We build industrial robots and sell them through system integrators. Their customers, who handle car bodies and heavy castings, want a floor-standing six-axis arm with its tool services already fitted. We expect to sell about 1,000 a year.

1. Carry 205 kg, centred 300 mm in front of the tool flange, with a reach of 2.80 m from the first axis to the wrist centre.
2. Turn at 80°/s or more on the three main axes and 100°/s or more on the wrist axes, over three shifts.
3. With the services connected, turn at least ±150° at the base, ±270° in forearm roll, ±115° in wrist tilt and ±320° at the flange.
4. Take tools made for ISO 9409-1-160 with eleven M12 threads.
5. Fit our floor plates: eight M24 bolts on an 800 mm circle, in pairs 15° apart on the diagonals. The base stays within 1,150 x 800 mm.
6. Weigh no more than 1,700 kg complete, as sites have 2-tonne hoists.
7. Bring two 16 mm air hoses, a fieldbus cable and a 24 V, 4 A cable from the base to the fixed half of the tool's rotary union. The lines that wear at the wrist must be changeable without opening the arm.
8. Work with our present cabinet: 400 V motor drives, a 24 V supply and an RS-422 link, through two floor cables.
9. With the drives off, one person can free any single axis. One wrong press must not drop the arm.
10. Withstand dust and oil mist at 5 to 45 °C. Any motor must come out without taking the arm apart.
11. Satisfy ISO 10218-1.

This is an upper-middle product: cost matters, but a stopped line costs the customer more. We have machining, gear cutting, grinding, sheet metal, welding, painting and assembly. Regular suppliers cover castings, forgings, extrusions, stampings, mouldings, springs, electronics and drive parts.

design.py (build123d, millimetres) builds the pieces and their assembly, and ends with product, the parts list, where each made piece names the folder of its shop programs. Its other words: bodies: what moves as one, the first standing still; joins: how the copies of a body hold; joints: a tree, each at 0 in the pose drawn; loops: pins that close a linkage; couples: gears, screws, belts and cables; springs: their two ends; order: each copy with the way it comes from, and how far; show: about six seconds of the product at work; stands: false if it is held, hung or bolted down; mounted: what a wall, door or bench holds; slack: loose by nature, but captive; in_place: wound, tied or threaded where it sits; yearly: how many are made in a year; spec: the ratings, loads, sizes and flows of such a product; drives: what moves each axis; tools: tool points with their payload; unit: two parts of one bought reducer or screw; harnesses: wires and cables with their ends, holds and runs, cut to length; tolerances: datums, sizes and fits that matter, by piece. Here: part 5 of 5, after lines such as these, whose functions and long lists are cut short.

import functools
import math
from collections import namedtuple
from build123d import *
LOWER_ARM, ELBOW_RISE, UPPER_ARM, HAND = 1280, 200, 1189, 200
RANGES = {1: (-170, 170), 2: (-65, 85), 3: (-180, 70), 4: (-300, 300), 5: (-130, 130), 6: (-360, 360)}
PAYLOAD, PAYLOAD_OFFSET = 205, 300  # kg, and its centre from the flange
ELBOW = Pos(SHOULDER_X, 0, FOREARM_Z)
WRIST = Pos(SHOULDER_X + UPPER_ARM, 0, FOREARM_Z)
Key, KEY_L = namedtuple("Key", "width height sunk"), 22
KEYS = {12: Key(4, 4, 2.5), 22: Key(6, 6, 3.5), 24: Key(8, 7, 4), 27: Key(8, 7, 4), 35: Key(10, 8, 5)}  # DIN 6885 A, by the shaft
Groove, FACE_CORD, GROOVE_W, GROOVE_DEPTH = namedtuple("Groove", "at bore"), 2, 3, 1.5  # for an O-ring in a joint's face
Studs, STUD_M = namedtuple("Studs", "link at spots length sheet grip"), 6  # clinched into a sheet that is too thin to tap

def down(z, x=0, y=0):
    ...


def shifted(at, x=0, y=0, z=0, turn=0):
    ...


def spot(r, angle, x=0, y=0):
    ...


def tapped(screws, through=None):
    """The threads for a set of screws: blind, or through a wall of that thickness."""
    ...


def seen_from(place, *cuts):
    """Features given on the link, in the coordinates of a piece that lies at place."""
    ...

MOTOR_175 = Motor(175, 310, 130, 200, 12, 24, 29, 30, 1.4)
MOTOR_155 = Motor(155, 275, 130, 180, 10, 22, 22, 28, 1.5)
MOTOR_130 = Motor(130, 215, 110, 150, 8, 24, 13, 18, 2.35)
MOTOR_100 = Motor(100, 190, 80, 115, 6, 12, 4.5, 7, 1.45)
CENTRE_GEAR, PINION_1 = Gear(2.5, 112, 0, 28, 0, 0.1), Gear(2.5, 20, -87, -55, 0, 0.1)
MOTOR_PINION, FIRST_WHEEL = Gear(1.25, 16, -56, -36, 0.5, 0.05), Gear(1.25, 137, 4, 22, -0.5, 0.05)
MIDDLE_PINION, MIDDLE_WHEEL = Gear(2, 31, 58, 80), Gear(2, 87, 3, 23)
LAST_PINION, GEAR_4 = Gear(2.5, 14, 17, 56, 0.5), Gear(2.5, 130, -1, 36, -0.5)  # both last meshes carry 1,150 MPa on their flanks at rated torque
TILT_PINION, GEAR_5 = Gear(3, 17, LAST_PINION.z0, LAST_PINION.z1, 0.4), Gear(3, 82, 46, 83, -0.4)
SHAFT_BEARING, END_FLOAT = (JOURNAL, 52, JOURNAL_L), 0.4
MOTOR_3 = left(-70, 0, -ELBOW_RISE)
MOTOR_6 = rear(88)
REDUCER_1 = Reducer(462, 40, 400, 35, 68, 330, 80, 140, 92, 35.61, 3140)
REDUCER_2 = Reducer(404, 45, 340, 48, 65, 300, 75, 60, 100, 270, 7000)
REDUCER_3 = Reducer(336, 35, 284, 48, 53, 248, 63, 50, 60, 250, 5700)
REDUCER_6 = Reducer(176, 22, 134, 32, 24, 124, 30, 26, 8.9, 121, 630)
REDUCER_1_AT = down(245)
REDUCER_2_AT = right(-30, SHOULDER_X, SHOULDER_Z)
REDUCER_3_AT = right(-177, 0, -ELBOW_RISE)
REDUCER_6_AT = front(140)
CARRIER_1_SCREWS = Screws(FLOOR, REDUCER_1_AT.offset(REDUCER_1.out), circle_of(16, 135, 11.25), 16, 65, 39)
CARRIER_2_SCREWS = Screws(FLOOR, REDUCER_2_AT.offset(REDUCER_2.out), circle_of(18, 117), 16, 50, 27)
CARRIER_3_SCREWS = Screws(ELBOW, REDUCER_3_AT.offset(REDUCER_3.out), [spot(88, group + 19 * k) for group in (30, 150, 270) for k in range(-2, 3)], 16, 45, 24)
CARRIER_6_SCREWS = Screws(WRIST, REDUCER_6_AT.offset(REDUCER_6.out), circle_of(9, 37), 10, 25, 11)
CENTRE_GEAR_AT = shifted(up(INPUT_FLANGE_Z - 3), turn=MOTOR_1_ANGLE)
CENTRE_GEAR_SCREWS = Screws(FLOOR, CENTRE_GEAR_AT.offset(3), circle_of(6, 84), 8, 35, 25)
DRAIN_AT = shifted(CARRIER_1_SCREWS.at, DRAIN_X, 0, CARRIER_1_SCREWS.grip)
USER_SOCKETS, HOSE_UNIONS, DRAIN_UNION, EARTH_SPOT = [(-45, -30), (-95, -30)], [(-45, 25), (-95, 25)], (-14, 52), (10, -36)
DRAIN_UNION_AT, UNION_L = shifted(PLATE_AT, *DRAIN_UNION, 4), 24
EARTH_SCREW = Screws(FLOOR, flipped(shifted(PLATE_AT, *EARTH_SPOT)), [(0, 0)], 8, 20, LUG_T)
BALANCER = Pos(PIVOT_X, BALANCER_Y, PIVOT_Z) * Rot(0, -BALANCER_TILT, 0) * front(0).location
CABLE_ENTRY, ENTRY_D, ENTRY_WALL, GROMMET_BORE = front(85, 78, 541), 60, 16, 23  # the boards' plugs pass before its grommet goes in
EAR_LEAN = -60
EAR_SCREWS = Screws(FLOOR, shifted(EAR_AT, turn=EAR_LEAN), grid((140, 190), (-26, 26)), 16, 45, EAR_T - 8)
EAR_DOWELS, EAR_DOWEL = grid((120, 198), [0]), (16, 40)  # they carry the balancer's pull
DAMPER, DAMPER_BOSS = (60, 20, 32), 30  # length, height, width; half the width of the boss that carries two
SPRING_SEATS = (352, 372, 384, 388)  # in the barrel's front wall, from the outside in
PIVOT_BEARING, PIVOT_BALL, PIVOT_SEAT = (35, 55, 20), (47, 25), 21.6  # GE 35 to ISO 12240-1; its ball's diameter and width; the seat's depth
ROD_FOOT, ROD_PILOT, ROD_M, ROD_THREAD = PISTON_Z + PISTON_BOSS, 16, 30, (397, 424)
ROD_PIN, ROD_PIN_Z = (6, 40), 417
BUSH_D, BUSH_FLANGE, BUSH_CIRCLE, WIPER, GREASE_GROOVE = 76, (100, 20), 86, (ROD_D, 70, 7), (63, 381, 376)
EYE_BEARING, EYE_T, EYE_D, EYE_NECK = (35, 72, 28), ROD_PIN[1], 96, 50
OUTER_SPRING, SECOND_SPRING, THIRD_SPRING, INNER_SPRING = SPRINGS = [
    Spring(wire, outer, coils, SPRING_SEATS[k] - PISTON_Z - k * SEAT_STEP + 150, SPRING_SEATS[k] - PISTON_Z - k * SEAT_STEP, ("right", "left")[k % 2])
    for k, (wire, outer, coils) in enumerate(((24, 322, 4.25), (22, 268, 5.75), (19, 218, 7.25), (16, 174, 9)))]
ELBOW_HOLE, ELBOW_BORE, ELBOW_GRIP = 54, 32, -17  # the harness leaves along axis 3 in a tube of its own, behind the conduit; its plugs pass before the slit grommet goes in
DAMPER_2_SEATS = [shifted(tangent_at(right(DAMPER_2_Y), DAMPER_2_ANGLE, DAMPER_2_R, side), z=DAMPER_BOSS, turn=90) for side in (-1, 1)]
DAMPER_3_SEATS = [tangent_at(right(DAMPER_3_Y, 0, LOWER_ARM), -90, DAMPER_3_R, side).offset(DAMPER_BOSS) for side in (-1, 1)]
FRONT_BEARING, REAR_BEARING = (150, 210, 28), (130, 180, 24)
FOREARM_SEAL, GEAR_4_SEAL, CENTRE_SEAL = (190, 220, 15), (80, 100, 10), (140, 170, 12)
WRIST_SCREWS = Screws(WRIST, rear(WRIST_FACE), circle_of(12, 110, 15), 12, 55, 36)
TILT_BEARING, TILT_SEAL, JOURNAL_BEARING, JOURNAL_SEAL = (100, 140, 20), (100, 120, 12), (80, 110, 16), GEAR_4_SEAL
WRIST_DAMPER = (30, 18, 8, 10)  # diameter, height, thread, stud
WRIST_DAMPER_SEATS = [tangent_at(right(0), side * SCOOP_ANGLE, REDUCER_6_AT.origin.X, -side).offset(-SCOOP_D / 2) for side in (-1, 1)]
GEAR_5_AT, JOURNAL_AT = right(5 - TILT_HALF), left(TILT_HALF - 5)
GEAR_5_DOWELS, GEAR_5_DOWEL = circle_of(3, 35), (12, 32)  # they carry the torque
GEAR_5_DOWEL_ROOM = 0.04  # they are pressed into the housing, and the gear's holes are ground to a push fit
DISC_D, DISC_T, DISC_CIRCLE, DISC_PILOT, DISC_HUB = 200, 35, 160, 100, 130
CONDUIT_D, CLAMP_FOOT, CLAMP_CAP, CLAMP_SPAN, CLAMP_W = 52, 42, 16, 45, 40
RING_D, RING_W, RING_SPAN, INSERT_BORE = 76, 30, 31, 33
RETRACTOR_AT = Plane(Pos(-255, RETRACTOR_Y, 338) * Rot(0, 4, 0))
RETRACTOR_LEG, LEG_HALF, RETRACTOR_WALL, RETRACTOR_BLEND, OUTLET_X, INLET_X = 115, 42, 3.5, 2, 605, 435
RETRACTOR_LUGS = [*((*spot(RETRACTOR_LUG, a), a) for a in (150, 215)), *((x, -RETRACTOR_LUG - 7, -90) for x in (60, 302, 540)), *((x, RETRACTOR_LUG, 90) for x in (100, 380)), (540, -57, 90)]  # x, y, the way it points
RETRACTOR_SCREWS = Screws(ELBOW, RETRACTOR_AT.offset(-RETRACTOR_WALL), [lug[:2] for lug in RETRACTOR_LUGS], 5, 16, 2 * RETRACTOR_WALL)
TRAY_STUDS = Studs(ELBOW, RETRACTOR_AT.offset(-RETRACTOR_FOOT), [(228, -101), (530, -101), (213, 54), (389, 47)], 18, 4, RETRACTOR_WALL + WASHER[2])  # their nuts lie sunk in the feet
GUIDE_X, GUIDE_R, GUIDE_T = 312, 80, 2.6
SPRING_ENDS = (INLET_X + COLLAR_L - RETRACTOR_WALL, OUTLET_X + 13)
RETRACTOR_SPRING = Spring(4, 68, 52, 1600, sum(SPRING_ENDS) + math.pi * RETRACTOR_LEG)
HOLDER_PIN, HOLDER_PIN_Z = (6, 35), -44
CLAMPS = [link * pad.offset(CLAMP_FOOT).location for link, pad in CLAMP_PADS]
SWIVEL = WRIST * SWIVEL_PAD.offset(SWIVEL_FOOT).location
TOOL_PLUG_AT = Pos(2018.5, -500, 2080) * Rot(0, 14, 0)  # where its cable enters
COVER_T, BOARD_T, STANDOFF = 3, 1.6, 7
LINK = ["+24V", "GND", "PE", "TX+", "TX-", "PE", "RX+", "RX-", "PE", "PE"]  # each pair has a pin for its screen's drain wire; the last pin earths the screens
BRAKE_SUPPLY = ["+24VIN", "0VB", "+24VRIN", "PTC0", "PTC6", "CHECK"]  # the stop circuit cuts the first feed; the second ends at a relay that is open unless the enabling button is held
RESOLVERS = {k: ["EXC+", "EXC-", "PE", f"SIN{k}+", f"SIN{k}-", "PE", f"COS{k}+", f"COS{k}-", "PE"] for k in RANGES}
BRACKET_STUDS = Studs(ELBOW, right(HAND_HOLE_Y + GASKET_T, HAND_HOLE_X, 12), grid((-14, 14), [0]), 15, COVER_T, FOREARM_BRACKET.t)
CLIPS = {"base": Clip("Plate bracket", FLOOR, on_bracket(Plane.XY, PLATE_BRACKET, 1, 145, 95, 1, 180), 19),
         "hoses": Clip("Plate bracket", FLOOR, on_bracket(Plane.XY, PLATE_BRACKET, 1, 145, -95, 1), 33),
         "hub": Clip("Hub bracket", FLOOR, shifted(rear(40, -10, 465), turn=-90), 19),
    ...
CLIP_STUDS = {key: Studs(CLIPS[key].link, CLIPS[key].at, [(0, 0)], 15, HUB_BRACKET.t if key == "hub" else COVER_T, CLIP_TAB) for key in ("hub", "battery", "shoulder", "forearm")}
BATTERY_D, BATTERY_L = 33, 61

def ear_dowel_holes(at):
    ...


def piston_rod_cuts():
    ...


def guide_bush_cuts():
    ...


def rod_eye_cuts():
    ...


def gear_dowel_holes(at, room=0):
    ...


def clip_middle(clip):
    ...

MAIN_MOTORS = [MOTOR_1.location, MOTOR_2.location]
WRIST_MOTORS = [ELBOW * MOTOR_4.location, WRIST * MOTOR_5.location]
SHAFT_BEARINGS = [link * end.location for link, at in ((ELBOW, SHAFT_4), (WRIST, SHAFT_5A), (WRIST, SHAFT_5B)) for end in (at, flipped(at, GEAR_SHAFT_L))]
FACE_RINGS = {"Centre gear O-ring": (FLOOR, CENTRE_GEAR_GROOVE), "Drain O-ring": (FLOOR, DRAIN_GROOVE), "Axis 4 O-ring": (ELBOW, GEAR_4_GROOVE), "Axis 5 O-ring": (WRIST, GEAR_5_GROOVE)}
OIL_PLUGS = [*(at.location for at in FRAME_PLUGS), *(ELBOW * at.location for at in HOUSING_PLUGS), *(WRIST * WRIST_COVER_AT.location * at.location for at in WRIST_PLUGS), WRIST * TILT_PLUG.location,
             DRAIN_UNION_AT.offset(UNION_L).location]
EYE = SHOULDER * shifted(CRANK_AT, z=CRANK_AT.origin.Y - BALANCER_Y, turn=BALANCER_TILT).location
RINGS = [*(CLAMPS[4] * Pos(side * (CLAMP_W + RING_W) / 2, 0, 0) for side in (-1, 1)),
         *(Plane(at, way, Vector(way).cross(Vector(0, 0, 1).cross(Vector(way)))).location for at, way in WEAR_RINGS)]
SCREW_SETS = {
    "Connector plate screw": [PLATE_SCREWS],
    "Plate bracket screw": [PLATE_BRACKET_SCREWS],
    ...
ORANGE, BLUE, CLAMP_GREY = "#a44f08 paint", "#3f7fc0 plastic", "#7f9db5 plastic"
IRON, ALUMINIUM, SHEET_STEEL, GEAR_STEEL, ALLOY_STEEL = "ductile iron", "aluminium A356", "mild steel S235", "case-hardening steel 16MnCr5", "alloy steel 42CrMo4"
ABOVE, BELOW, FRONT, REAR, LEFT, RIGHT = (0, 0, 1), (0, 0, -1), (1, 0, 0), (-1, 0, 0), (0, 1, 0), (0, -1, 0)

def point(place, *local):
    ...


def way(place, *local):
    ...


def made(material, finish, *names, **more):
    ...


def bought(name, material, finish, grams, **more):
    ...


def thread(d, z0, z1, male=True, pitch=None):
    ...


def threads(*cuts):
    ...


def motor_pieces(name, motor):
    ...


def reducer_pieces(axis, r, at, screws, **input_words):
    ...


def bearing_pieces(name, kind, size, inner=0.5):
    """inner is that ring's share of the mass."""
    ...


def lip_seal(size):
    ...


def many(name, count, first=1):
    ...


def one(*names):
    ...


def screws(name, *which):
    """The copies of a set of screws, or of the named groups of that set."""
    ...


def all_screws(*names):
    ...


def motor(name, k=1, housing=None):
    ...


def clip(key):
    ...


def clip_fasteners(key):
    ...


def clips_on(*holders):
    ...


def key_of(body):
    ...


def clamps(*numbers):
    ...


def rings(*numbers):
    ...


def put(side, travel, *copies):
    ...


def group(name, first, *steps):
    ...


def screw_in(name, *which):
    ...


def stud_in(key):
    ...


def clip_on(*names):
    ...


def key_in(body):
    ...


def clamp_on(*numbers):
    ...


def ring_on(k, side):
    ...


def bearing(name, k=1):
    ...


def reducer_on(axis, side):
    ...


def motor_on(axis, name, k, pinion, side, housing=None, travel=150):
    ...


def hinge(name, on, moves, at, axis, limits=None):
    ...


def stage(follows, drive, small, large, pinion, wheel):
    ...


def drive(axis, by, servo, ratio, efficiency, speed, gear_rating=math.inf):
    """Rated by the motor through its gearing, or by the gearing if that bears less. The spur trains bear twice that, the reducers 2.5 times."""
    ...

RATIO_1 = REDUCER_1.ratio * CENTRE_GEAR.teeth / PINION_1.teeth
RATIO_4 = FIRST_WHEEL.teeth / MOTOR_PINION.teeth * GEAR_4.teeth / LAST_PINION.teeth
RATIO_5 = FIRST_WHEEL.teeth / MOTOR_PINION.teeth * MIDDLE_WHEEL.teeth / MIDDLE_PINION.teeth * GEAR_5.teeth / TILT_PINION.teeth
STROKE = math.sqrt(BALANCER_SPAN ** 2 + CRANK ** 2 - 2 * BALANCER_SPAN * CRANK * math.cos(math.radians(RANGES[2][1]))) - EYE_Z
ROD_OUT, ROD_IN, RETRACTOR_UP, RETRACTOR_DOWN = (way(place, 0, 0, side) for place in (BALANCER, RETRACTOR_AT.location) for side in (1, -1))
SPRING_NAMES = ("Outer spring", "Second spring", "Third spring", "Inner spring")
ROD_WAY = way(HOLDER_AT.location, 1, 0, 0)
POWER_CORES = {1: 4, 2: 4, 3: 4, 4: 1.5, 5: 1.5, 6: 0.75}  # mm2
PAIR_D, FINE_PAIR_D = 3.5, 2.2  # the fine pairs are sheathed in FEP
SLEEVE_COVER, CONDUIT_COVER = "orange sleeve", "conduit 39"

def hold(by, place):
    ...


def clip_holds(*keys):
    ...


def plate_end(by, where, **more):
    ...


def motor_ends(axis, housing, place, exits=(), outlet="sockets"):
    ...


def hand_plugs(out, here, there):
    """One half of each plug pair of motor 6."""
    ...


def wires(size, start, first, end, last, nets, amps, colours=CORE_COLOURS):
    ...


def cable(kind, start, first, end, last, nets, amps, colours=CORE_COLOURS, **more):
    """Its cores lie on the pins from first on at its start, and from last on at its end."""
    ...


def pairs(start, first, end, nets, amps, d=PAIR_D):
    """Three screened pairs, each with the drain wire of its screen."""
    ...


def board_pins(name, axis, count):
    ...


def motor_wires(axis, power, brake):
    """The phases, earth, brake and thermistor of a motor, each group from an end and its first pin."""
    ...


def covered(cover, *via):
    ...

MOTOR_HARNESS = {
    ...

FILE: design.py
    "runs": [covered(SLEEVE_COVER, "power", 145, "base", 1000, [-100, 120, 80], [60, 170, 70], [170, 100, 65], [130, 25, 75], [35, 20, 130], [20, 20, 250], "hub", 35, "turret"), ["signal", 155, "base"],
             ["power", 130, [-345, 45, 95], [-372, 12, 112], "plate earth"], ["power", 330, [-335, 100, 55], [-280, 135, 45], [-255, 140, 85], [-265, 122, 122], "base earth"], ["arm", 235, [290, -320, 1990], [275, -305, 2055], [292, -280, 2065], "arm earth"],
             covered(SLEEVE_COVER, "turret", 310, [25, 60, 570], [30, 140, 555], [28, 205, 590], "motor 1"), covered("braid", "turret", 330, [25, 60, 570], [25, 140, 560], [0, 215, 590], "resolver 1"),
             covered(SLEEVE_COVER, "turret", 490, [35, 60, 590], [55, 140, 690], [100, 220, 750], [160, 285, 764], "motor 2"),
             covered("braid", "turret", 530, [35, 60, 600], [55, 140, 710], [110, 220, 780], [180, 290, 800], "resolver 2"),
             covered(SLEEVE_COVER, "turret", 137, "boards"),
             covered("ties", "boards", 235, [200, 70, 560], "link"), covered("ties", "boards", 230, [200, 70, 510], "resolvers J2"), covered("ties", "boards", 245, [215, 70, 510], "resolvers J3"),
             covered("ties", "boards", 272, [240, 70, 510], "resolvers J6"),
             covered("ties", "boards", 220, [180, 90, 470], "brake supply"), covered("ties", "boards", 200, [180, 90, 495], "brakes J2"), covered("ties", "boards", 190, [180, 90, 545], "brakes J3"),
             covered(SLEEVE_COVER, "turret", 320, [35, 0, 560], [62, -50, 575], [85, -100, 530], [102, -150, 492], "post", 490, [120, -270, 510], [200, -290, 600], [280, -250, 700], "shoulder",
                     1170, [372, -285, 865], [385, -250, 960], [360, -290, 1700], "arm", 186, [326, -285, 1990], [320, -295, 2035], "elbow"),
             covered("orange conduit 24", "elbow", 888, [335, -420, 2100], [385, -445, 2190], [460, -415, 2300], [525, -315, 2385], [546, -160, 2420], "top"),
             covered(SLEEVE_COVER, "top", 325, [545, 110, 2400], [530, 185, 2315], "upper motors",
                     560, [495, 235, 2090], [390, 262, 2035], [250, 260, 2090], "case", 545, [40, 240, 2120], [-70, 170, 2170], [-80, 50, 2235], "guide", 695, "forearm",
                     447, [830, 5, 2260], [950, 35, 2263], [1041.5, 60, 2265], [1064.5, 105, 2268], "wrist"),
             covered(SLEEVE_COVER, "upper motors", 170, "motor 3"), covered("braid", "upper motors", 265, [490, 235, 2090], [450, 225, 2045], "resolver 3"),
             covered(SLEEVE_COVER, "upper motors", 225, [490, 235, 2125], "motor 4"), covered("braid", "upper motors", 230, [490, 255, 2140], "resolver 4"),
             covered("ties", "wrist", 75, "motor 5"), ["wrist", 78, "resolver 5"], covered("ties", "wrist", 155, [1181.5, 132, 2292], "fork"), ["fork", 60, "motor 6"], ["fork", 60, "resolver 6"]],
    "wires": [*(wire for axis in RANGES for wire in motor_wires(axis, ("power", 4 * axis - 3), board_pins("brakes", axis, 4))), *wires(0.75, "power", 25, "brake supply", 1, BRAKE_SUPPLY, 3.4),
              *(wire for k, name in enumerate(("plate", "base", "arm")) for wire in wires(POWER_CORES[1], "power", 31 + k, f"{name} earth", 1, ["PE"], 0, ["green-yellow"])),
              *wires(0.75, "power", 34, "link", len(LINK), ["PE"], 0, ["green-yellow"])],
    "cables": [*(pair for axis in RANGES for pair in pairs(*board_pins("resolvers", axis, 9), f"resolver {axis}", RESOLVERS[axis], 0.05)), *pairs("signal", 1, "link", LINK, 0.5)],
}
HAND_ENDS = {**motor_ends(6, "Hand motor housing-1", WRIST * MOTOR_6.location, outlet="leads"), **hand_plugs(FRONT, "plug", "Motors.{} 6")}

HAND_LEADS = [{
    "name": f"Hand {name}", "after": clip("cheek"),
    "ends": {key: end for key, end in HAND_ENDS.items() if key.startswith(name)},
    "holds": clip_holds("cheek"),
    "runs": [covered(cover, f"{name} plug", 55, "cheek", 240, [1426.5, 138, z + 18], [1486.5, 148, z], [1508.5, 115, inner_z], f"{name} 6")],
    **cores,
} for name, cover, z, inner_z, cores in (("motor", "braid", 2282, 2267, {"wires": motor_wires(6, ("motor plug", 1), ("motor plug", 5))}),
                                         ("resolver", "ties", 2260, 2251, {"cables": pairs("resolver plug", 1, "resolver 6", RESOLVERS[6], 0.05, FINE_PAIR_D)}))]
OIL_DRAIN = {
    "name": "Oil drain", "after": "@connector plate",
    "ends": {"gearbox": {"on": "Hose union-3", "by": "fitting", "at": point(DRAIN_AT.location, -3, 0, UNION_L), "out": BELOW}, "plug": plate_end("fitting", (DRAIN_UNION[0], DRAIN_UNION[1] - 3), on="Drain union-1")},
    "runs": [["gearbox", 560, [-112, 25, 40], [-150, 130, 24], [-230, 140, 24], [-275, 40, 30], [-315, -10, 52], "plug"]],  # its loop lets the connector plate come out by 200
    "cables": [{"kind": "black PU hose 12x9", "d": 12, "from": "gearbox", "to": "plug"}],
}
BATTERY_LEAD = {
    "name": "Battery", "after": "Battery-1",
    "ends": {"cell": {"on": "Battery-1", "by": "lead", "at": point(clip_middle(CLIPS["battery"]), -BATTERY_L / 2, 0, 0), "out": FRONT}, "board": {"board": "Measuring board-1", "ref": "J4"}},
    "runs": [["cell", 125, [272, 180, 480], [268, 170, 530], "board"]],
    "wires": [["VBAT", "cell.1", "board.1", "AWG24 red", 0.01], ["GND", "cell.2", "board.2", "AWG24 black", 0.01]],
}

# The hose package brings two air lines, a fieldbus and 24 V, 4 A to the tool. Its halves part at couplings over the elbow.
RETRACTOR = ELBOW * RETRACTOR_AT.location
COUPLINGS = {"air 1": ("fitting", (690, 20, 2420), (0.3, 1, 0.1)), "air 2": ("fitting", (710, 15, 2412), (0.3, 1, 0.1)), "bus": ("M12 4", (690, 0, 2480), (0.2, 1, 0.7)), "power": ("M23 6", (715, 70, 2420), (0.2, 1, 0.2))}
TOOL_ENDS = {"air 1": [2126.5, -500, 2208], "air 2": [2126.5, -500, 2162], "bus": [2081.5, -500, 2120]}


def coupling_ends(side, other):
    return {f"{name} coupling": {"by": by, "at": list(at), "out": [side * v for v in out], "mates": f"{other}.{name} coupling", "body": "elbow"} for name, (by, at, out) in COUPLINGS.items()}


def clamp_holds(*numbers):
    return {f"clamp {k}": hold(f"Hose insert-{k}" if k <= 2 else f"Clamp cap-{k}", CLAMPS[k - 1]) for k in numbers}


TOOL_LINES = [*({"kind": "blue PU hose", "d": 16, "from": f"air {k}", "to": f"air {k} coupling"} for k in (1, 2)),
              cable("green 4x0.34 screened fieldbus robot cable", "bus", 1, "bus coupling", 1, ["TD+", "RD+", "TD-", "RD-"], 0.1, d=9),
              cable("black 5x1.5 robot cable", "power", 1, "power coupling", 1, ["+24VS", "0VS", "+24VA", "0VA", "PE"], 4, ["brown", "blue", "black", "grey", "green-yellow"], d=12)]
LOWER_HOSES = {
    "name": "Lower hoses", "after": "Clamp cap-6",
    "ends": {**{f"air {k + 1}": plate_end("fitting", (x, y - 3), on=f"Hose union-{k + 1}") for k, (x, y) in enumerate(HOSE_UNIONS)}, **coupling_ends(-1, "Upper hoses"),
             **{name: plate_end("M23 12", USER_SOCKETS[k], drawn=f"Round socket-{k + 2}", keyed=f"insert at {20 * k + 20} degrees") for k, name in enumerate(("bus", "power"))}},
    "holds": {**clip_holds("hoses"), **clamp_holds(1, 2, 3, 4, 5, 6)},
    "runs": [*([name, 146, "hoses"] for name in COUPLINGS),
             covered("ties", "hoses", 1450, [-100, -120, 80], [50, -180, 70], [160, -110, 65], [110, -30, 75], [5, -20, 130], [-18, -18, 250], [-22, -15, 400], [-20, 15, 600], "clamp 1"),
             covered("ties", "clamp 1", 610, [-25, 52, 835], [-80, 74, 895], [-218, 125, 903], [-350, 90, 876], "clamp 2", 1030, [-387, -200, 935], [-398, -390, 870], [-399, -470, 702], [-320, -480, 567], [-164, -465, 528], "clamp 3"),
             covered(CONDUIT_COVER, "clamp 3", 1100, [111, -460, 518], [261, -450, 552], [358, -440, 662], [375, -430, 857], [358, -425, 1131], "clamp 4", 473, "clamp 5",
                     935, [361, -470, 1972], [405, -500, 2156], [490, -500, 2296], [596, -440, 2390], [650, -330, 2419], "clamp 6"),
             *(["clamp 6", length, f"{name} coupling"] for name, length in zip(COUPLINGS, (234, 234, 186, 228)))],
    "cables": TOOL_LINES,
}
RETRACTOR_WAY = [(GUIDE_X, RETRACTOR_LEG), *(spot(RETRACTOR_LEG, a) for a in range(90, 271, 15)), (GUIDE_X, -RETRACTOR_LEG), (OUTLET_X, -RETRACTOR_LEG)]
UPPER_HOSES = {
    "name": "Upper hoses", "after": "Swivel cap-1",
    "ends": {**coupling_ends(1, "Lower hoses"), **{name: {"by": "open", "at": at, "out": [-1, 0, 0.1], "body": "hand"} for name, at in TOOL_ENDS.items()},
             "power": {"on": "Tool plug-1", "drawn": "Tool plug-1", "by": "heavy-duty 6", "amps": 16, "at": point(TOOL_PLUG_AT), "out": way(TOOL_PLUG_AT, -1, 0, 0)}},
    "holds": {"inlet": hold("Retractor lid-1", RETRACTOR * Pos(INLET_X + 24, RETRACTOR_LEG)), "swivel": hold("Ball half-2", SWIVEL)},
    "runs": [*([f"{name} coupling", length, "inlet"] for name, length in zip(COUPLINGS, (295, 320, 240, 315))),
             covered(CONDUIT_COVER, "inlet", 2599, *(point(RETRACTOR, x, y, 0) for x, y in RETRACTOR_WAY),
                     [800, -102, 2535], [905, -135, 2500], [1000, -185, 2460], [1150, -285, 2395], [1300, -385, 2345], [1450, -460, 2322], [1580, -500, 2316], "swivel"),
             *(["swivel", length, name] for name, length in zip(COUPLINGS, (438, 456, 438, 430)))],
    "cables": TOOL_LINES,
}


def close_positions(holes, zone):
    return {"features": [{"at": point(holes.at.location, x, y, -holes.depth / 2), "d": holes.d, "position": zone} for x, y in holes.spots]}


product = {
    "name": "Six-axis industrial robot, 205 kg, 2.80 m, with dress pack",
    "yearly": 1000,
    "pieces": {
        **made(IRON, ORANGE, "Base", "Frame", "Lower arm", "Elbow housing", "Forearm", "Wrist fork", "Tilt housing", "Barrel", "End cover", "Pivot ear"),
        **made(IRON, "steel", "Forearm shaft", "Piston"),
        **made(ALUMINIUM, ORANGE, "Gear cover", "Wrist gear cover", "Wrist cable cover", "Motor cap"),
        **made(SHEET_STEEL, ORANGE, "Bottom plate", "Box side", "Box lid", "Board cover", "Button guard", "Shoulder cover", "Elbow cover", "Hand cover", "Harness cover"),
        **made(SHEET_STEEL, "zinc steel", "Connector plate", "Hoop", "Low bracket", "Hub bracket", "Plate bracket", "Forearm bracket", "Retractor carrier"),
        **made(SHEET_STEEL, "dark grey paint", "Riser bracket", "Elbow bracket"),
        **made(GEAR_STEEL, "steel", "Centre gear", "Axis 1 pinion", "Motor pinion", "First wheel", "Middle wheel", "Middle pinion shaft", "Last pinion shaft", "Tilt pinion shaft", "Axis 4 gear", "Axis 5 gear"),
        **made(ALLOY_STEEL, ORANGE, "Tool disc", "Pivot pin", "Eye shaft"),
        **made(ALLOY_STEEL, ORANGE, "Rod eye", threads=threads(*rod_eye_cuts())),
        **made(ALLOY_STEEL, "chrome", "Piston rod", threads=[thread(ROD_M, *ROD_THREAD), *threads(*piston_rod_cuts())]),
        **made(ALLOY_STEEL, "blackened steel", "Journal", "Eye spacer"),
        **made("steel C45", ORANGE, "Stop pin"),
        **made("steel C45", "zinc steel", "Holder rod"),
        **made("phosphor bronze", "bronze", "Guide bush", threads=threads(*guide_bush_cuts())),
        **made("acetal (POM)", "black plastic", "Cable sleeve", "Cable guide", "Liner mouth"),
        **made("HDPE", "black plastic", "Forearm liner"),
        **made("acetal (POM)", CLAMP_GREY, "Outlet ring"),
        **made("spring steel", "blackened steel", *SPRING_NAMES),
        **made("aluminium 6061-T6", "aluminium", "Rod block"),
        **made(ALUMINIUM, "aluminium", "Holder arm"),
        **made("PA6-GF30", CLAMP_GREY, "Clamp foot", "Clamp cap", "Swivel foot", "Swivel cap"),
        **made("PA6", "#4f7f9f plastic", "Ball half"),
        **made("TPE", "#4f7f9f plastic", "Wear ring half"),  # hard polyurethane, which spares the paint when the conduit winds round the wrist
        **made("ABS", BLUE, "Retractor lid", "Retractor tray"),
        **made("rubber NBR", "black rubber", "Board gasket", "Hand gasket", "Wrist gasket", "Cap gasket", "Button boot"),
        **made("steel DC01", "steel", "Gear shim", "Journal shim"),
        **made("FR4", "green", "Measuring board", "Brake board"),
        **motor_pieces("Main motor", MOTOR_175), **motor_pieces("Elbow motor", MOTOR_155), **motor_pieces("Wrist motor", MOTOR_130), **motor_pieces("Hand motor", MOTOR_100),
        "Wrist motor housing with header": motor_pieces("", MOTOR_130)[" housing"],
        **reducer_pieces(1, REDUCER_1, REDUCER_1_AT, CARRIER_1_SCREWS, threads=threads(*seen_from(REDUCER_1_AT, tapped(CENTRE_GEAR_SCREWS, 11)))),
        **reducer_pieces(2, REDUCER_2, REDUCER_2_AT, CARRIER_2_SCREWS), **reducer_pieces(3, REDUCER_3, REDUCER_3_AT, CARRIER_3_SCREWS), **reducer_pieces(6, REDUCER_6, REDUCER_6_AT, CARRIER_6_SCREWS),
        **bearing_pieces("Front bearing", "angular contact ball bearing 71930,", FRONT_BEARING), **bearing_pieces("Rear bearing", "angular contact ball bearing 71926,", REAR_BEARING),
        **bearing_pieces("Tilt bearing", "angular contact ball bearing 71920,", TILT_BEARING), **bearing_pieces("Journal bearing", "angular contact ball bearing 71916-2RS, sealed on both sides and greased for life,", JOURNAL_BEARING),
        **bearing_pieces("Shaft bearing", "cylindrical roller bearing NJ 205 C3,", SHAFT_BEARING, 0.25), **bearing_pieces("Eye bearing", "sealed spherical roller bearing BS2-2207-2RS,", EYE_BEARING),
        **{name: bought("spherical plain bearing GE 35 UK-2RS, {} x {} x {}, sealed, maintenance-free".format(*PIVOT_BEARING), "bearing steel", "ground steel", 115) for name in ("Pivot bearing", "Pivot ball")},
        **{name: {"bought": f"ORING {groove.bore}x{FACE_CORD}", "material": "rubber NBR"} for name, (_, groove) in FACE_RINGS.items()},
        **{f"Key {w}": bought(f"parallel key DIN 6885 A {w} x {h} x {KEY_L}", "steel C45", "steel", w * h * KEY_L / 135) for w, h, _ in KEYS.values()},
        "Wiper": bought("rod wiper seal {} x {} x {}, NBR in a steel case".format(*WIPER), "rubber", "black rubber", 22),
        "Guide band": bought("piston guide strip 6.3 x 2.5, bronze-filled PTFE, cut to length", "PTFE", "brown plastic", 48, flexible=True),
        "Grease nipple": bought("grease nipple DIN 71412 A, M6", "steel", "zinc steel", 3, threads=[thread(6, 0, -5.5)]),
        "Centre seal": lip_seal(CENTRE_SEAL), "Forearm seal": lip_seal(FOREARM_SEAL), "Small seal": lip_seal(GEAR_4_SEAL), "Tilt seal": lip_seal(TILT_SEAL),
        "Oil plug": bought("screw plug DIN908 M16x1.5, steel, hexagon socket 8", SHEET_STEEL, ORANGE, 22, threads=[thread(16, 0, -12, pitch=1.5)]),
        "Damper": bought("polyurethane buffer {} x {} x {}, 95 Shore A, on a steel plate".format(*DAMPER), "TPU", "black rubber", 105),
        "Wrist damper": bought("polyurethane buffer {} x {}, 95 Shore A, stud M{} x {}".format(*WRIST_DAMPER), "TPU", "black rubber", 32, threads=[thread(WRIST_DAMPER[2], 0, -WRIST_DAMPER[3])]),
        "Motor power socket": bought("heavy-duty connector, size 24 B, bulkhead housing with 36 crimp pins 25 A 500 V", "aluminium", "grey paint", 320),
        "Round socket": bought("M23 panel socket, 12 crimp pins, M20x1.5", "brass", "nickel", 60, threads=[thread(20, 0, -6, pitch=1.5)]),
        "Hose union": bought("bulkhead hose union 3/8 inch, M20x1.5", "brass", "brass", 70, threads=[thread(20, 0, -6, pitch=1.5)]),
        "Drain union": bought("bulkhead hose union 3/8 inch, M20x1.5, female M16x1.5", "brass", "brass", 80, threads=[thread(20, 0, -6, pitch=1.5), thread(16, UNION_L, UNION_L - 14, False, 1.5)]),
        "Guide seal": bought("slit rubber cable seal for a bore of 56, cable 15, NBR", "rubber NBR", "black rubber", 75),
        "Shoulder trim": bought(f"rubber edge trim, clip-on, for sheet of {COVER_T}", "rubber EPDM", "black rubber", 9),
        "Elbow grommet": bought(f"slit rubber cable grommet for a hole of {ELBOW_HOLE} in sheet of {COVER_T}, bore {ELBOW_BORE}, NBR", "rubber NBR", "black rubber", 30),
        "Hose insert": bought(f"slit rubber strain relief insert {CONDUIT_D} x {INSERT_BORE} x {CLAMP_W}", "rubber", "black rubber", 60),
        "Grommet": bought(f"slit rubber cable entry grommet for a hole of {ENTRY_D}, bore {GROMMET_BORE}, NBR", "rubber NBR", "black rubber", 80),
        "Tool plug": bought("heavy-duty connector plug, size 6 B, hood with gland and 6 crimp sockets 16 A", "aluminium", "grey paint", 180),
        "Battery": bought("lithium primary cell, size D, 3.6 V, with lead and plug", "steel", "blue plastic", 95),
        "Standoff": {"bought": f"STANDOFF M3x{COVER_T + STANDOFF}"},
        **{f"Clip {d}": bought(f"rubber-lined P-clip {d} x 15", "steel", "zinc steel", d) for d in sorted({c.d for c in CLIPS.values()})},
        "Dowel": {"bought": "ISO2338 6x20"}, "Ear dowel": {"bought": "ISO2338 {}x{}".format(*EAR_DOWEL)}, "Holder pin": {"bought": "ISO2338 {}x{}".format(*HOLDER_PIN)}, "Wear ring screw": {"bought": "TAPPING 2.9x16"},
        "Retractor washer": bought("large washer ISO 7093, M6", "steel", "zinc steel", 2.8),
        "Retractor spring": bought("compression spring by the metre, wire {}, {} outside, {} coils, {} free".format(*RETRACTOR_SPRING), "spring steel", "blackened steel", 1070),
        "Rod pin": {"bought": "ISO2338 {}x{}".format(*ROD_PIN)}, "Gear dowel": bought("hardened dowel pin ISO 8734, {} m6 x {}".format(*GEAR_5_DOWEL), "hardened steel", "ground steel", 28),
        **{f"{name} nut": {"bought": f"ISO7040 M{m}"} for name, m in (("Retractor", RETRACTOR_SCREWS.m), ("Clip", STUD_M), ("Tray", STUD_M), ("Bracket", STUD_M), ("Earth", EARTH_SCREW.m))},
        **{f"{name} stud": {"bought": f"STUD M{STUD_M}x{s.length}"} for name, s in (("Clip", CLIP_STUDS["hub"]), ("Tray", TRAY_STUDS), ("Bracket", BRACKET_STUDS))},
        **{name: {"bought": f"{s.kind} M{s.m}x{s.length}"} for name, (s, *_) in SCREW_SETS.items()},
    },
    "bodies": {
        "base": ["Base-1"],
        "frame": [*one("Frame", "Reducer 1 case", "Reducer 1 O-ring", "Reducer 2 case", "Reducer 2 O-ring", "Centre seal", "Cable sleeve", "Stop pin", "Board gasket", "Board cover", "Grommet", "Button boot", "Button guard", "Measuring board", "Brake board", "Battery",
                       "Pivot ear", "Riser bracket", "Hoop", "Low bracket", "Hub bracket"),
                  *motor("Main motor"), *motor("Main motor", 2), *many("Main motor O-ring", 2), *many("Oil plug", 4), *many("Standoff", 10), *many("Pivot pin", 2), *many("Pivot ball", 2), *many("Ear dowel", 2), *clips_on("Frame", "Board cover", "Hub bracket"), *clamps(0, 1, 2), *many("Hose insert", 2),
                  *all_screws("Reducer 1 case", "Reducer 2 case", "Motor 1", "Motor 2", "Sleeve", "Stop pin", "Board cover", "Guard", "Board", "Pivot ear", "Pivot", "Riser bracket", "Hoop", "Low bracket", "Hub bracket")],
        "centre gear": [*one("Centre gear", "Reducer 1 input"), *all_screws("Centre gear")],
        "rotor 1": ["Main motor rotor-1", "Axis 1 pinion-1", key_of("rotor 1")],
        "rotor 2": ["Main motor rotor-2", "Reducer 2 input-1", key_of("rotor 2")],
        "lower arm": [*one("Lower arm", "Reducer 2 carrier", "Reducer 3 carrier", "Shoulder cover", "Shoulder trim", "Elbow cover", "Elbow grommet", "Eye bearing inner ring", "Eye shaft"), *many("Eye spacer", 2), *many("Damper", 4),
                      *clips_on("Lower arm", "Shoulder cover"), *clamps(3, 4), *rings(0, 1), *screws("Bond screw", 1), *all_screws("Reducer 2 carrier", "Reducer 3 carrier", "Shoulder cover", "Elbow cover", "Eye shaft", "Damper")],
        "barrel": [*one("Barrel", "End cover", "Guide bush", "Wiper", "Grease nipple", *SPRING_NAMES), *many("Pivot bearing", 2), *all_screws("End cover", "Jack", "Guide bush")],
        "rod": [*one("Piston rod", "Piston", "Guide band", "Rod eye", "Rod pin", "Eye bearing outer ring"), *all_screws("Piston")],
        "elbow": [*one("Elbow housing", "Reducer 3 case", "Reducer 3 O-ring", "Elbow motor O-ring", "Wrist motor O-ring", "Gear cover", "Cable guide", "Guide seal", "Front bearing outer ring", "Rear bearing outer ring", "Forearm seal", "Small seal",
                       "Elbow bracket", "Retractor carrier", "Retractor tray", "Retractor lid", "Retractor spring", "Outlet ring"),
                  *motor("Elbow motor"), *motor("Wrist motor"), *many("Dowel", 2), *many("Shaft bearing outer ring", 2), *many("Oil plug", 4, 5), *many("Retractor nut", len(RETRACTOR_LUGS)), *many("Retractor washer", 4), *clips_on("Elbow housing"), *clamps(5),
                  *many("Tray stud", 4), *many("Tray nut", 4), *all_screws("Reducer 3 case", "Motor 3", "Motor 4", "Gear cover", "Cable guide", "Elbow bracket", "Retractor carrier", "Retractor lid")],
        "rotor 3": ["Elbow motor rotor-1", "Reducer 3 input-1", key_of("rotor 3")],
        "shaft 4": ["Last pinion shaft-1", "First wheel-1", key_of("shaft 4"), *many("Shaft bearing inner ring", 2)],
        "rotor 4": ["Wrist motor rotor-1", "Motor pinion-1", key_of("rotor 4")],
        "forearm": [*one("Forearm", "Forearm shaft", "Forearm liner", "Liner mouth", "Forearm bracket", "Gear shim", "Axis 4 gear", "Axis 4 O-ring", "Front bearing inner ring", "Rear bearing inner ring", "Wrist fork", "Wrist gear cover", "Wrist cable cover", "Tilt bearing outer ring", "Journal bearing outer ring", "Tilt seal"),
                    *motor("Wrist motor", 2, "Wrist motor housing with header-1"), "Wrist motor O-ring-2", "Small seal-2", *one("Hand cover", "Harness cover", "Wrist gasket"), *many("Hand gasket", 2), *many("Dowel", 2, 3), *many("Shaft bearing outer ring", 4, 3), *many("Oil plug", 2, 9),
                    *many("Wrist damper", 2), *many("Bracket stud", 2), *many("Bracket nut", 2), *clips_on("Wrist fork", "Forearm bracket"), *rings(2, 3, 4, 5), *all_screws("Axis 4 gear", "Forearm", "Hand cover", "Wrist", "Wrist gear cover", "Wrist cable cover", "Motor 5")],
        "shaft 5b": ["Tilt pinion shaft-1", "Middle wheel-1", key_of("shaft 5b"), *many("Shaft bearing inner ring", 2, 5)],
        "shaft 5a": ["Middle pinion shaft-1", "First wheel-2", key_of("shaft 5a"), *many("Shaft bearing inner ring", 2, 3)],
        "rotor 5": ["Wrist motor rotor-2", "Motor pinion-2", key_of("rotor 5")],
        "hand": [*one("Tilt housing", "Axis 5 gear", "Axis 5 O-ring", "Journal", "Journal shim", "Tilt bearing inner ring", "Journal bearing inner ring", "Cap gasket", "Motor cap", "Reducer 6 case", "Reducer 6 O-ring", "Hand motor O-ring"), *motor("Hand motor"),
                 "Oil plug-11", *many("Gear dowel", 3), *one("Holder arm", "Holder rod", "Holder pin", "Rod block", "Swivel foot", "Swivel cap"),
                 *all_screws("Axis 5 gear", "Journal", "Motor cap", "Reducer 6 case", "Motor 6", "Holder", "Rod block", "Swivel")],
        "rotor 6": ["Hand motor rotor-1", "Reducer 6 input-1", key_of("rotor 6")],
        "flange": [*one("Tool disc", "Reducer 6 carrier"), *all_screws("Reducer 6 carrier")],
        "swivel ball": many("Ball half", 2),
        "plug": ["Tool plug-1"],
    },
    "joins": [[a, b, "press"] for a, b in [
        ("Axis 1 pinion-1", "Main motor rotor-1"), ("Reducer 2 input-1", "Main motor rotor-2"), ("Reducer 3 input-1", "Elbow motor rotor-1"), ("Reducer 6 input-1", "Hand motor rotor-1"),
        *zip(many("Motor pinion", 2), many("Wrist motor rotor", 2)), ("First wheel-1", "Last pinion shaft-1"), ("First wheel-2", "Middle pinion shaft-1"), ("Middle wheel-1", "Tilt pinion shaft-1"),
        *zip(many("Shaft bearing inner ring", 6), [shaft for shaft in ("Last pinion shaft-1", "Middle pinion shaft-1", "Tilt pinion shaft-1") for _ in range(2)]),
        ("Axis 4 gear-1", "Forearm shaft-1"), *zip(many("Shaft bearing outer ring", 6), one("Gear cover", "Elbow housing", "Wrist fork", "Wrist gear cover", "Wrist fork", "Wrist gear cover")),
        *(pair for name, seat, shaft in (("Front", "Elbow housing", "Forearm shaft"), ("Rear", "Elbow housing", "Forearm shaft"), ("Tilt", "Wrist fork", "Axis 5 gear"), ("Journal", "Wrist fork", "Journal"))
          for pair in zip(bearing(name + " bearing"), one(seat, shaft))),
        ("Eye bearing outer ring-1", "Rod eye-1"), ("Wiper-1", "Guide bush-1"), *((ring, "Barrel-1") for ring in many("Pivot bearing", 2)), ("Pivot pin-1", "Frame-1"), ("Pivot pin-2", "Pivot ear-1"), *((pin, "Frame-1") for pin in many("Ear dowel", 2)),
        ("Centre seal-1", "Frame-1"), ("Forearm seal-1", "Elbow housing-1"), ("Small seal-1", "Gear cover-1"), ("Small seal-2", "Wrist fork-1"), ("Tilt seal-1", "Wrist fork-1"),
        *zip(many("Dowel", 4), one("Elbow housing", "Elbow housing", "Wrist fork", "Wrist fork")), *((standoff, "Board cover-1") for standoff in many("Standoff", 10)),
        *((clip_fasteners(key)[0], f"{CLIPS[key].holder}-1") for key in CLIP_STUDS), *((stud, "Retractor carrier-1") for stud in many("Tray stud", 4)), ("Holder rod-1", "Holder arm-1"), ("Holder pin-1", "Holder arm-1"), ("Rod pin-1", "Rod eye-1"),
        *((pin, "Tilt housing-1") for pin in many("Gear dowel", 3)), ("Grommet-1", "Frame-1"), ("Guide seal-1", "Cable guide-1"), ("Forearm liner-1", "Liner mouth-1"), *((stud, "Harness cover-1") for stud in many("Bracket stud", 2))]]
    + [[clip("battery"), "Battery-1", "clamp"], ["Shoulder trim-1", "Shoulder cover-1", "clamp"]],
    "joints": [
        hinge("axis 1", "base", "frame", point(REDUCER_1_AT.location), ABOVE, RANGES[1]),
        hinge("axis 2", "frame", "lower arm", point(REDUCER_2_AT.location), LEFT, RANGES[2]),
        hinge("axis 3", "lower arm", "elbow", point(ELBOW * REDUCER_3_AT.location), LEFT, RANGES[3]),
        hinge("axis 4", "elbow", "forearm", point(ELBOW), FRONT, RANGES[4]),
        hinge("axis 5", "forearm", "hand", point(WRIST), LEFT, RANGES[5]),
        hinge("axis 6", "hand", "flange", point(WRIST * REDUCER_6_AT.location), FRONT, RANGES[6]),
        hinge("centre gear", "frame", "centre gear", point(CENTRE_GEAR_AT.location), ABOVE, [round(REDUCER_1.ratio * limit) for limit in RANGES[1]]),
        *(hinge(body, on, body, point(place), axis) for body, on, place, axis in (
            ("rotor 1", "frame", MAIN_MOTORS[0], ABOVE), ("rotor 2", "frame", MAIN_MOTORS[1], LEFT), ("rotor 3", "elbow", ELBOW * MOTOR_3.location, LEFT),
            ("shaft 4", "elbow", SHAFT_BEARINGS[0], FRONT), ("rotor 4", "elbow", WRIST_MOTORS[0], FRONT), ("shaft 5a", "forearm", SHAFT_BEARINGS[2], LEFT), ("shaft 5b", "forearm", SHAFT_BEARINGS[4], LEFT),
            ("rotor 5", "forearm", WRIST_MOTORS[1], LEFT), ("rotor 6", "hand", WRIST * MOTOR_6.location, FRONT))),
        hinge("balancer swing", "frame", "barrel", point(BALANCER), LEFT),
        {"name": "balancer stroke", "type": "slide", "on": "barrel", "moves": "rod", "at": point(BALANCER, 0, 0, 350), "axis": ROD_OUT, "range": [0, math.ceil(STROKE)]},
        {"name": "swivel", "type": "ball", "on": "hand", "moves": "swivel ball", "at": point(SWIVEL), "axis": way(SWIVEL, 1, 0, 0), "slack": True},
        {"name": "hanging plug", "type": "ball", "on": "swivel ball", "moves": "plug", "at": point(TOOL_PLUG_AT), "axis": way(TOOL_PLUG_AT, 1, 0, 0), "slack": True},
    ],
    "loops": [{"between": ["rod", "lower arm"], "at": point(EYE), "axis": LEFT}],
    "couples": [
        {"follows": "centre gear", "drive": "axis 1", "ratio": REDUCER_1.ratio, "between": one("Reducer 1 input", "Reducer 1 carrier"), "unit": True},
        stage("rotor 1", "centre gear", "Axis 1 pinion-1", "Centre gear-1", PINION_1, CENTRE_GEAR),
        *({"follows": f"rotor {axis}", "drive": f"axis {axis}", "ratio": sign * r.ratio, "between": one(f"Reducer {axis} input", f"Reducer {axis} carrier"), "unit": True}
          for axis, r, sign in ((2, REDUCER_2, 1), (3, REDUCER_3, -1), (6, REDUCER_6, 1))),
        stage("shaft 4", "axis 4", "Last pinion shaft-1", "Axis 4 gear-1", LAST_PINION, GEAR_4), stage("rotor 4", "shaft 4", "Motor pinion-1", "First wheel-1", MOTOR_PINION, FIRST_WHEEL),
        stage("shaft 5b", "axis 5", "Tilt pinion shaft-1", "Axis 5 gear-1", TILT_PINION, GEAR_5), stage("shaft 5a", "shaft 5b", "Middle pinion shaft-1", "Middle wheel-1", MIDDLE_PINION, MIDDLE_WHEEL),
        stage("rotor 5", "shaft 5a", "Motor pinion-2", "First wheel-2", MOTOR_PINION, FIRST_WHEEL),
    ],
    "springs": [*({"copy": copy, "from": ["barrel", point(BALANCER, 0, 0, z)], "to": ["rod", point(BALANCER, 0, 0, z - spring.fitted)]} for copy, z, spring in zip(one(*SPRING_NAMES), SPRING_SEATS, SPRINGS)),
                {"copy": "Retractor spring-1", "from": ["elbow", point(RETRACTOR, SPRING_ENDS[0], RETRACTOR_LEG, 0)], "to": ["elbow", point(RETRACTOR, SPRING_ENDS[1], -RETRACTOR_LEG, 0)]}],
    "drives": [
        drive(1, one("Main motor stator", "Main motor rotor"), MOTOR_175, RATIO_1, 0.8, 100, REDUCER_1.rated),
        # Weight and payload ask up to 13,500 N m of axis 2; the balancer leaves its drive 6,200 at most
        drive(2, ["Main motor stator-2", "Main motor rotor-2"], MOTOR_175, REDUCER_2.ratio, 0.85, 90, REDUCER_2.rated),
        drive(3, one("Elbow motor stator", "Elbow motor rotor"), MOTOR_155, REDUCER_3.ratio, 0.85, 90, REDUCER_3.rated),
        drive(4, one("Wrist motor stator", "Wrist motor rotor"), MOTOR_130, RATIO_4, 0.95, 170),
        drive(5, ["Wrist motor stator-2", "Wrist motor rotor-2"], MOTOR_130, RATIO_5, 0.92, 120, 1350),
        drive(6, one("Hand motor stator", "Hand motor rotor"), MOTOR_100, REDUCER_6.ratio, 0.85, 190, REDUCER_6.rated),
    ],
    "harnesses": [MOTOR_HARNESS, *HAND_LEADS, BATTERY_LEAD, OIL_DRAIN, LOWER_HOSES, UPPER_HOSES],
    "tools": [{"on": "Tool disc-1", "at": point(WRIST, HAND, 0, 0), "payload_kg": PAYLOAD}],
    # Dowels that share a load need close positions
    "tolerances": {"Tilt housing": close_positions(gear_dowel_holes(GEAR_5_AT), 0.02), "Axis 5 gear": close_positions(gear_dowel_holes(down(0), GEAR_5_DOWEL_ROOM), 0.01),
                   "Frame": close_positions(ear_dowel_holes(EAR_SCREWS.at), 0.02), "Pivot ear": close_positions(ear_dowel_holes(shifted(down(0), turn=-EAR_LEAN)), 0.02)},
    "order": [
        # The base is bolted to an open stand, so that it is reached from below; the finished robot is hoisted off it by eye bolts
        {"put": ["Base-1"]}, put(BELOW, 30, "Hose union-3"), put(ABOVE, 20, "Drain O-ring"),
        group("centre gear", ["Centre gear-1"], put(BELOW, 20, "Centre gear O-ring")),
        group("reducer 1", one("Reducer 1 case", "Reducer 1 carrier", "Reducer 1 input"), {"put": one("Reducer 1 O-ring"), "in_place": "opened"}, put(ABOVE, 40, "@centre gear"), *screw_in("Centre gear")),
        group("turret", ["Frame-1"], put(BELOW, 120, "Centre seal"), put(BELOW, 150, "@reducer 1"), *screw_in("Reducer 1 case"), put(BELOW, 60, "Stop pin"), *screw_in("Stop pin")),
        put(ABOVE, 150, "@turret"), *screw_in("Reducer 1 carrier"), put(ABOVE, 220, "Cable sleeve"), *screw_in("Sleeve"), group("hub bracket", ["Hub bracket-1"], stud_in("hub")),
        put(REAR, 20, "@hub bracket"), {"put": screws("Hub bracket screw"), "path": [[-75, 0, 0], [0, 0, 700]]}, *clip_on("hub", "post"),
        put(REAR, 20, "Riser bracket"), *screw_in("Riser bracket"), put(ABOVE, 30, "Low bracket"), *screw_in("Low bracket"),
        *motor_on(1, "Main motor", 1, "Axis 1 pinion-1", ABOVE), *clamp_on(0),
        *reducer_on(2, RIGHT),
        group("lower arm", ["Lower arm-1"], *(put(way(at.location, 0, 0, 1), 20, damper) for at, damper in zip(DAMPER_2_SEATS + DAMPER_3_SEATS, many("Damper", 4))), *screw_in("Damper")),
        put(RIGHT, 80, "@lower arm"), *screw_in("Reducer 2 carrier"), *motor_on(2, "Main motor", 2, "Reducer 2 input-1", LEFT),

        group("forearm", ["Forearm shaft-1"], put(REAR, 400, *bearing("Front bearing"))),
        group("liner", ["Forearm liner-1"], put(FRONT, 20, "Liner mouth")),
        group("shaft 4", ["Last pinion shaft-1"], key_in("shaft 4"), put(FRONT, 50, "First wheel"), put(FRONT, 20, *bearing("Shaft bearing", 2))),
        group("gear cover", ["Gear cover-1"], put(FRONT, 80, "Small seal")),
        group("upper arm", ["Elbow housing-1"], put(FRONT, 450, "@forearm"), put(FRONT, 40, "Forearm seal"), put(FRONT, 440, "@liner"), put(FRONT, 40, "Forearm"), *screw_in("Forearm"),
              put(REAR, 100, *bearing("Rear bearing")), put(REAR, 100, "Gear shim", "Axis 4 O-ring"), put(REAR, 100, "@shaft 4"), put(REAR, 100, "Axis 4 gear"), *screw_in("Axis 4 gear"),
              put(REAR, 20, *bearing("Shaft bearing")), put(REAR, 20, *many("Dowel", 2)), put(REAR, 100, "@gear cover"), *screw_in("Gear cover"), *reducer_on(3, RIGHT),
              *motor_on(3, "Elbow motor", 1, "Reducer 3 input-1", LEFT), *motor_on(4, "Wrist motor", 1, "Motor pinion-1", FRONT)),
        put(LEFT, 100, "@upper arm"), *screw_in("Reducer 3 carrier"),

        group("hand", ["Tilt housing-1"], put(RIGHT, 20, "Axis 5 O-ring"), *reducer_on(6, FRONT), *motor_on(6, "Hand motor", 1, "Reducer 6 input-1", REAR, travel=230), put(REAR, 60, "Cap gasket"), put(REAR, 60, "Motor cap"), *screw_in("Motor cap")),

        group("shaft 5a", ["Middle pinion shaft-1"], key_in("shaft 5a"), put(LEFT, 50, "First wheel-2"), put(LEFT, 20, *bearing("Shaft bearing", 3)), put(RIGHT, 20, *bearing("Shaft bearing", 4))),
        group("shaft 5b", ["Tilt pinion shaft-1"], key_in("shaft 5b"), put(RIGHT, 50, "Middle wheel"), put(RIGHT, 20, *bearing("Shaft bearing", 6)), put(LEFT, 20, "Shaft bearing inner ring-5")),  # an NJ bearing comes apart
        # The bearings of axis 5 are pressed on their journals at the bench, and go into the warmed fork with them
        group("axis 5 gear", ["Axis 5 gear-1"], put(LEFT, 60, *bearing("Tilt bearing"))), group("journal", ["Journal-1"], put(RIGHT, 50, "Journal shim"), put(RIGHT, 50, *bearing("Journal bearing"))),
        group("wrist", ["Wrist fork-1"], *(put(way(at.location, 0, 0, 1), 20, damper) for at, damper in zip(WRIST_DAMPER_SEATS, many("Wrist damper", 2))),
              put(RIGHT, 80, "Tilt seal"), put(LEFT, 50, "Small seal-2"), put(FRONT, 300, "@hand"),
              put(RIGHT, 60, "Shaft bearing outer ring-5"), put(RIGHT, 100, *many("Gear dowel", 3)), put(RIGHT, 100, "@axis 5 gear"), *screw_in("Axis 5 gear"), put(LEFT, 60, "@journal"), *screw_in("Journal"), put(RIGHT, 100, "@shaft 5a"), put(RIGHT, 100, "@shaft 5b"),
              put(RIGHT, 20, *many("Dowel", 2, 3)), put(RIGHT, 80, "Wrist gear cover"), *screw_in("Wrist gear cover"),
              *motor_on(5, "Wrist motor", 2, "Motor pinion-2", LEFT, "Wrist motor housing with header-1", 300)),
        put(FRONT, 60, "@wrist"), *({"put": [copy], "path": [[-58, 0, 0], [0, y, -z]]} for copy, (y, z) in zip(screws("Wrist screw"), WRIST_SCREWS.spots)),
        group("holder", ["Holder arm-1"], put(ROD_WAY, 70, "Holder rod"), put(FRONT, 45, "Holder pin")),
        put(FRONT, 30, "@holder"), *screw_in("Holder"), put(FRONT, 60, "Tool disc"), *screw_in("Reducer 6 carrier"),

        group("eye", ["Rod eye-1"], put(RIGHT, 40, *bearing("Eye bearing"))),
        group("rod", ["Piston rod-1"], put(ROD_OUT, 50, "@eye"), put(RIGHT, 50, "Rod pin")),
        group("guide", ["Guide bush-1"], put(ROD_OUT, 20, "Wiper", "Grease nipple")), group("piston", ["Piston-1"], {"put": ["Guide band-1"], "in_place": "opened"}),
        group("balancer", ["Barrel-1"], put(ROD_OUT, 120, "@guide"), *screw_in("Guide bush"), put(LEFT, 40, "Pivot bearing-1", "Pivot ball-1"), put(RIGHT, 40, "Pivot bearing-2", "Pivot ball-2"),
              put(ROD_OUT, 480, "@rod"), *(put(ROD_IN, 520, name) for name in SPRING_NAMES), put(ROD_IN, 100, "@piston"), *screw_in("Piston"),
              put(ROD_IN, 30, "End cover"), *screw_in("End cover"), *screw_in("Jack"), put(RIGHT, 20, "Eye spacer-1"), put(LEFT, 20, "Eye spacer-2")),
        put(ROD_IN, 600, "@balancer"), put(RIGHT, 30, *many("Ear dowel", 2)), put(RIGHT, 40, "Pivot ear"), *screw_in("Pivot ear"), put(LEFT, 60, "Pivot pin-1"), put(RIGHT, 60, "Pivot pin-2"), *screw_in("Pivot"),
        put(RIGHT, 130, "Eye shaft"), *screw_in("Eye shaft"),

        group("connector plate", ["Connector plate-1"], put(REAR, 30, "Motor power socket", *many("Round socket", 3), *many("Hose union", 2), "Drain union"), *screw_in("Socket"), *screw_in("Earth"), put(REAR, 20, "Earth nut"),
              put(FRONT, 20, "Plate bracket"), *screw_in("Plate bracket"), *clip_on("base", "hoses")),
        put(REAR, 200, "@connector plate"), *screw_in("Connector plate"),
        group("shoulder cover", ["Shoulder cover-1"], {"put": ["Shoulder trim-1"], "in_place": "opened"}, stud_in("shoulder"), *clip_on("shoulder")), put(RIGHT, 120, "@shoulder cover"), *screw_in("Shoulder cover"),
        put(REAR, 150, "Cable guide"), *screw_in("Cable guide"), {"put": one("Grommet", "Guide seal"), "in_place": "opened"}, *clip_on("top", "case", "fork", "cheek"), *screw_in("Bond"),
        group("elbow cover", ["Elbow cover-1"], {"put": ["Elbow grommet-1"], "in_place": "opened"}), put(RIGHT, 80, "@elbow cover"), *screw_in("Elbow cover"),
        group("boards", ["Board cover-1"], put(LEFT, 20, *many("Standoff", 10)), put(RIGHT, 30, "Measuring board", "Brake board"), *screw_in("Board"), stud_in("battery"), *clip_on("battery"), put(FRONT, 70, "Battery"),
              put(LEFT, 20, "Button boot"), put(LEFT, 20, "Button guard"), *screw_in("Guard")),
        put(LEFT, 20, "Board gasket"), put(LEFT, 60, "@boards"), *screw_in("Board cover"), put(LEFT, 40, "Wrist gasket"), put(LEFT, 40, "Wrist cable cover"), *screw_in("Wrist cable cover"),
        group("forearm bracket", ["Forearm bracket-1"], stud_in("forearm"), *clip_on("forearm")),
        group("harness cover", ["Harness cover-1"], put(LEFT, 20, *many("Bracket stud", 2)), put(RIGHT, 20, "@forearm bracket"), put(RIGHT, 15, *many("Bracket nut", 2))),
        put(LEFT, 20, "Hand gasket-2"), put(LEFT, 130, "@harness cover"),
        put(RIGHT, 20, "Hand gasket"), put(RIGHT, 20, "Hand cover"), *screw_in("Hand cover"),
        *(put(way(place, 0, 0, 1), 70 if plug == "Oil plug-1" else 20, plug) for place, plug in zip(OIL_PLUGS, many("Oil plug", len(OIL_PLUGS)))),

        put(RIGHT, 30, "Hoop"), *screw_in("Hoop"), put(RIGHT, 30, "Elbow bracket"), *screw_in("Elbow bracket"),
        group("carrier", ["Retractor carrier-1"], put(RETRACTOR_DOWN, 20, *many("Tray stud", 4))), put(ABOVE, 60, "@carrier"), *screw_in("Retractor carrier"),
        put(RETRACTOR_UP, 40, "Retractor tray"), put(RETRACTOR_UP, 15, *many("Retractor washer", 4)), put(RETRACTOR_UP, 15, *many("Tray nut", 4)),
        put(RETRACTOR_UP, 80, "Outlet ring"), put(RETRACTOR_UP, 80, "Retractor spring"),
        put(ROD_WAY, 90, "Rod block"), *screw_in("Rod block"),
        put(FRONT, 30, "Tool plug"), *clamp_on(1, 2, 3, 4, 5), *(put(way(SWIVEL, 0, 0, 1), 45, part) for part in ("Swivel foot", *many("Ball half", 2), "Swivel cap")), *screw_in("Swivel"),
        *(step for k in range(len(RINGS)) for step in ring_on(k, RIGHT)),
        put(RETRACTOR_UP, 60, "Retractor lid"), *screw_in("Retractor lid"), *(put(RETRACTOR_DOWN, 15, nut) for nut in many("Retractor nut", len(RETRACTOR_LUGS))),
        put(BELOW, 30, "Bottom plate"), *screw_in("Bottom plate"), put(REAR, 60, *many("Box side", 2)), *screw_in("Box side"), put(ABOVE, 30, "Box lid"), *screw_in("Box lid"),
    ],
    "show": [
        {"move": {"axis 1": -35, "axis 2": 45, "axis 3": 5, "axis 5": 35}, "seconds": 1.4},
        {"move": {"axis 1": 10, "axis 2": -32, "axis 3": -10, "axis 4": 20, "axis 5": 10, "axis 6": -45}, "seconds": 1.5},
        {"move": {"axis 1": 70, "axis 2": 30, "axis 3": -30, "axis 4": -30, "axis 5": -25, "axis 6": 25}, "seconds": 1.6},
        {"move": {f"axis {k}": 0 for k in RANGES}, "seconds": 1.5},
    ],
    "stands": False,
    "mounted": ["Base-1"],
    "spec": {"grams": 1305000,
             "mates": [["Tool disc-1", f"PCD {DISC_CIRCLE}"]],
             "loads": [{"on": "Tool disc-1", "newtons": round(9.81 * PAYLOAD), "way": BELOW, "at": point(WRIST, HAND + PAYLOAD_OFFSET, 0, 0)}]},
}
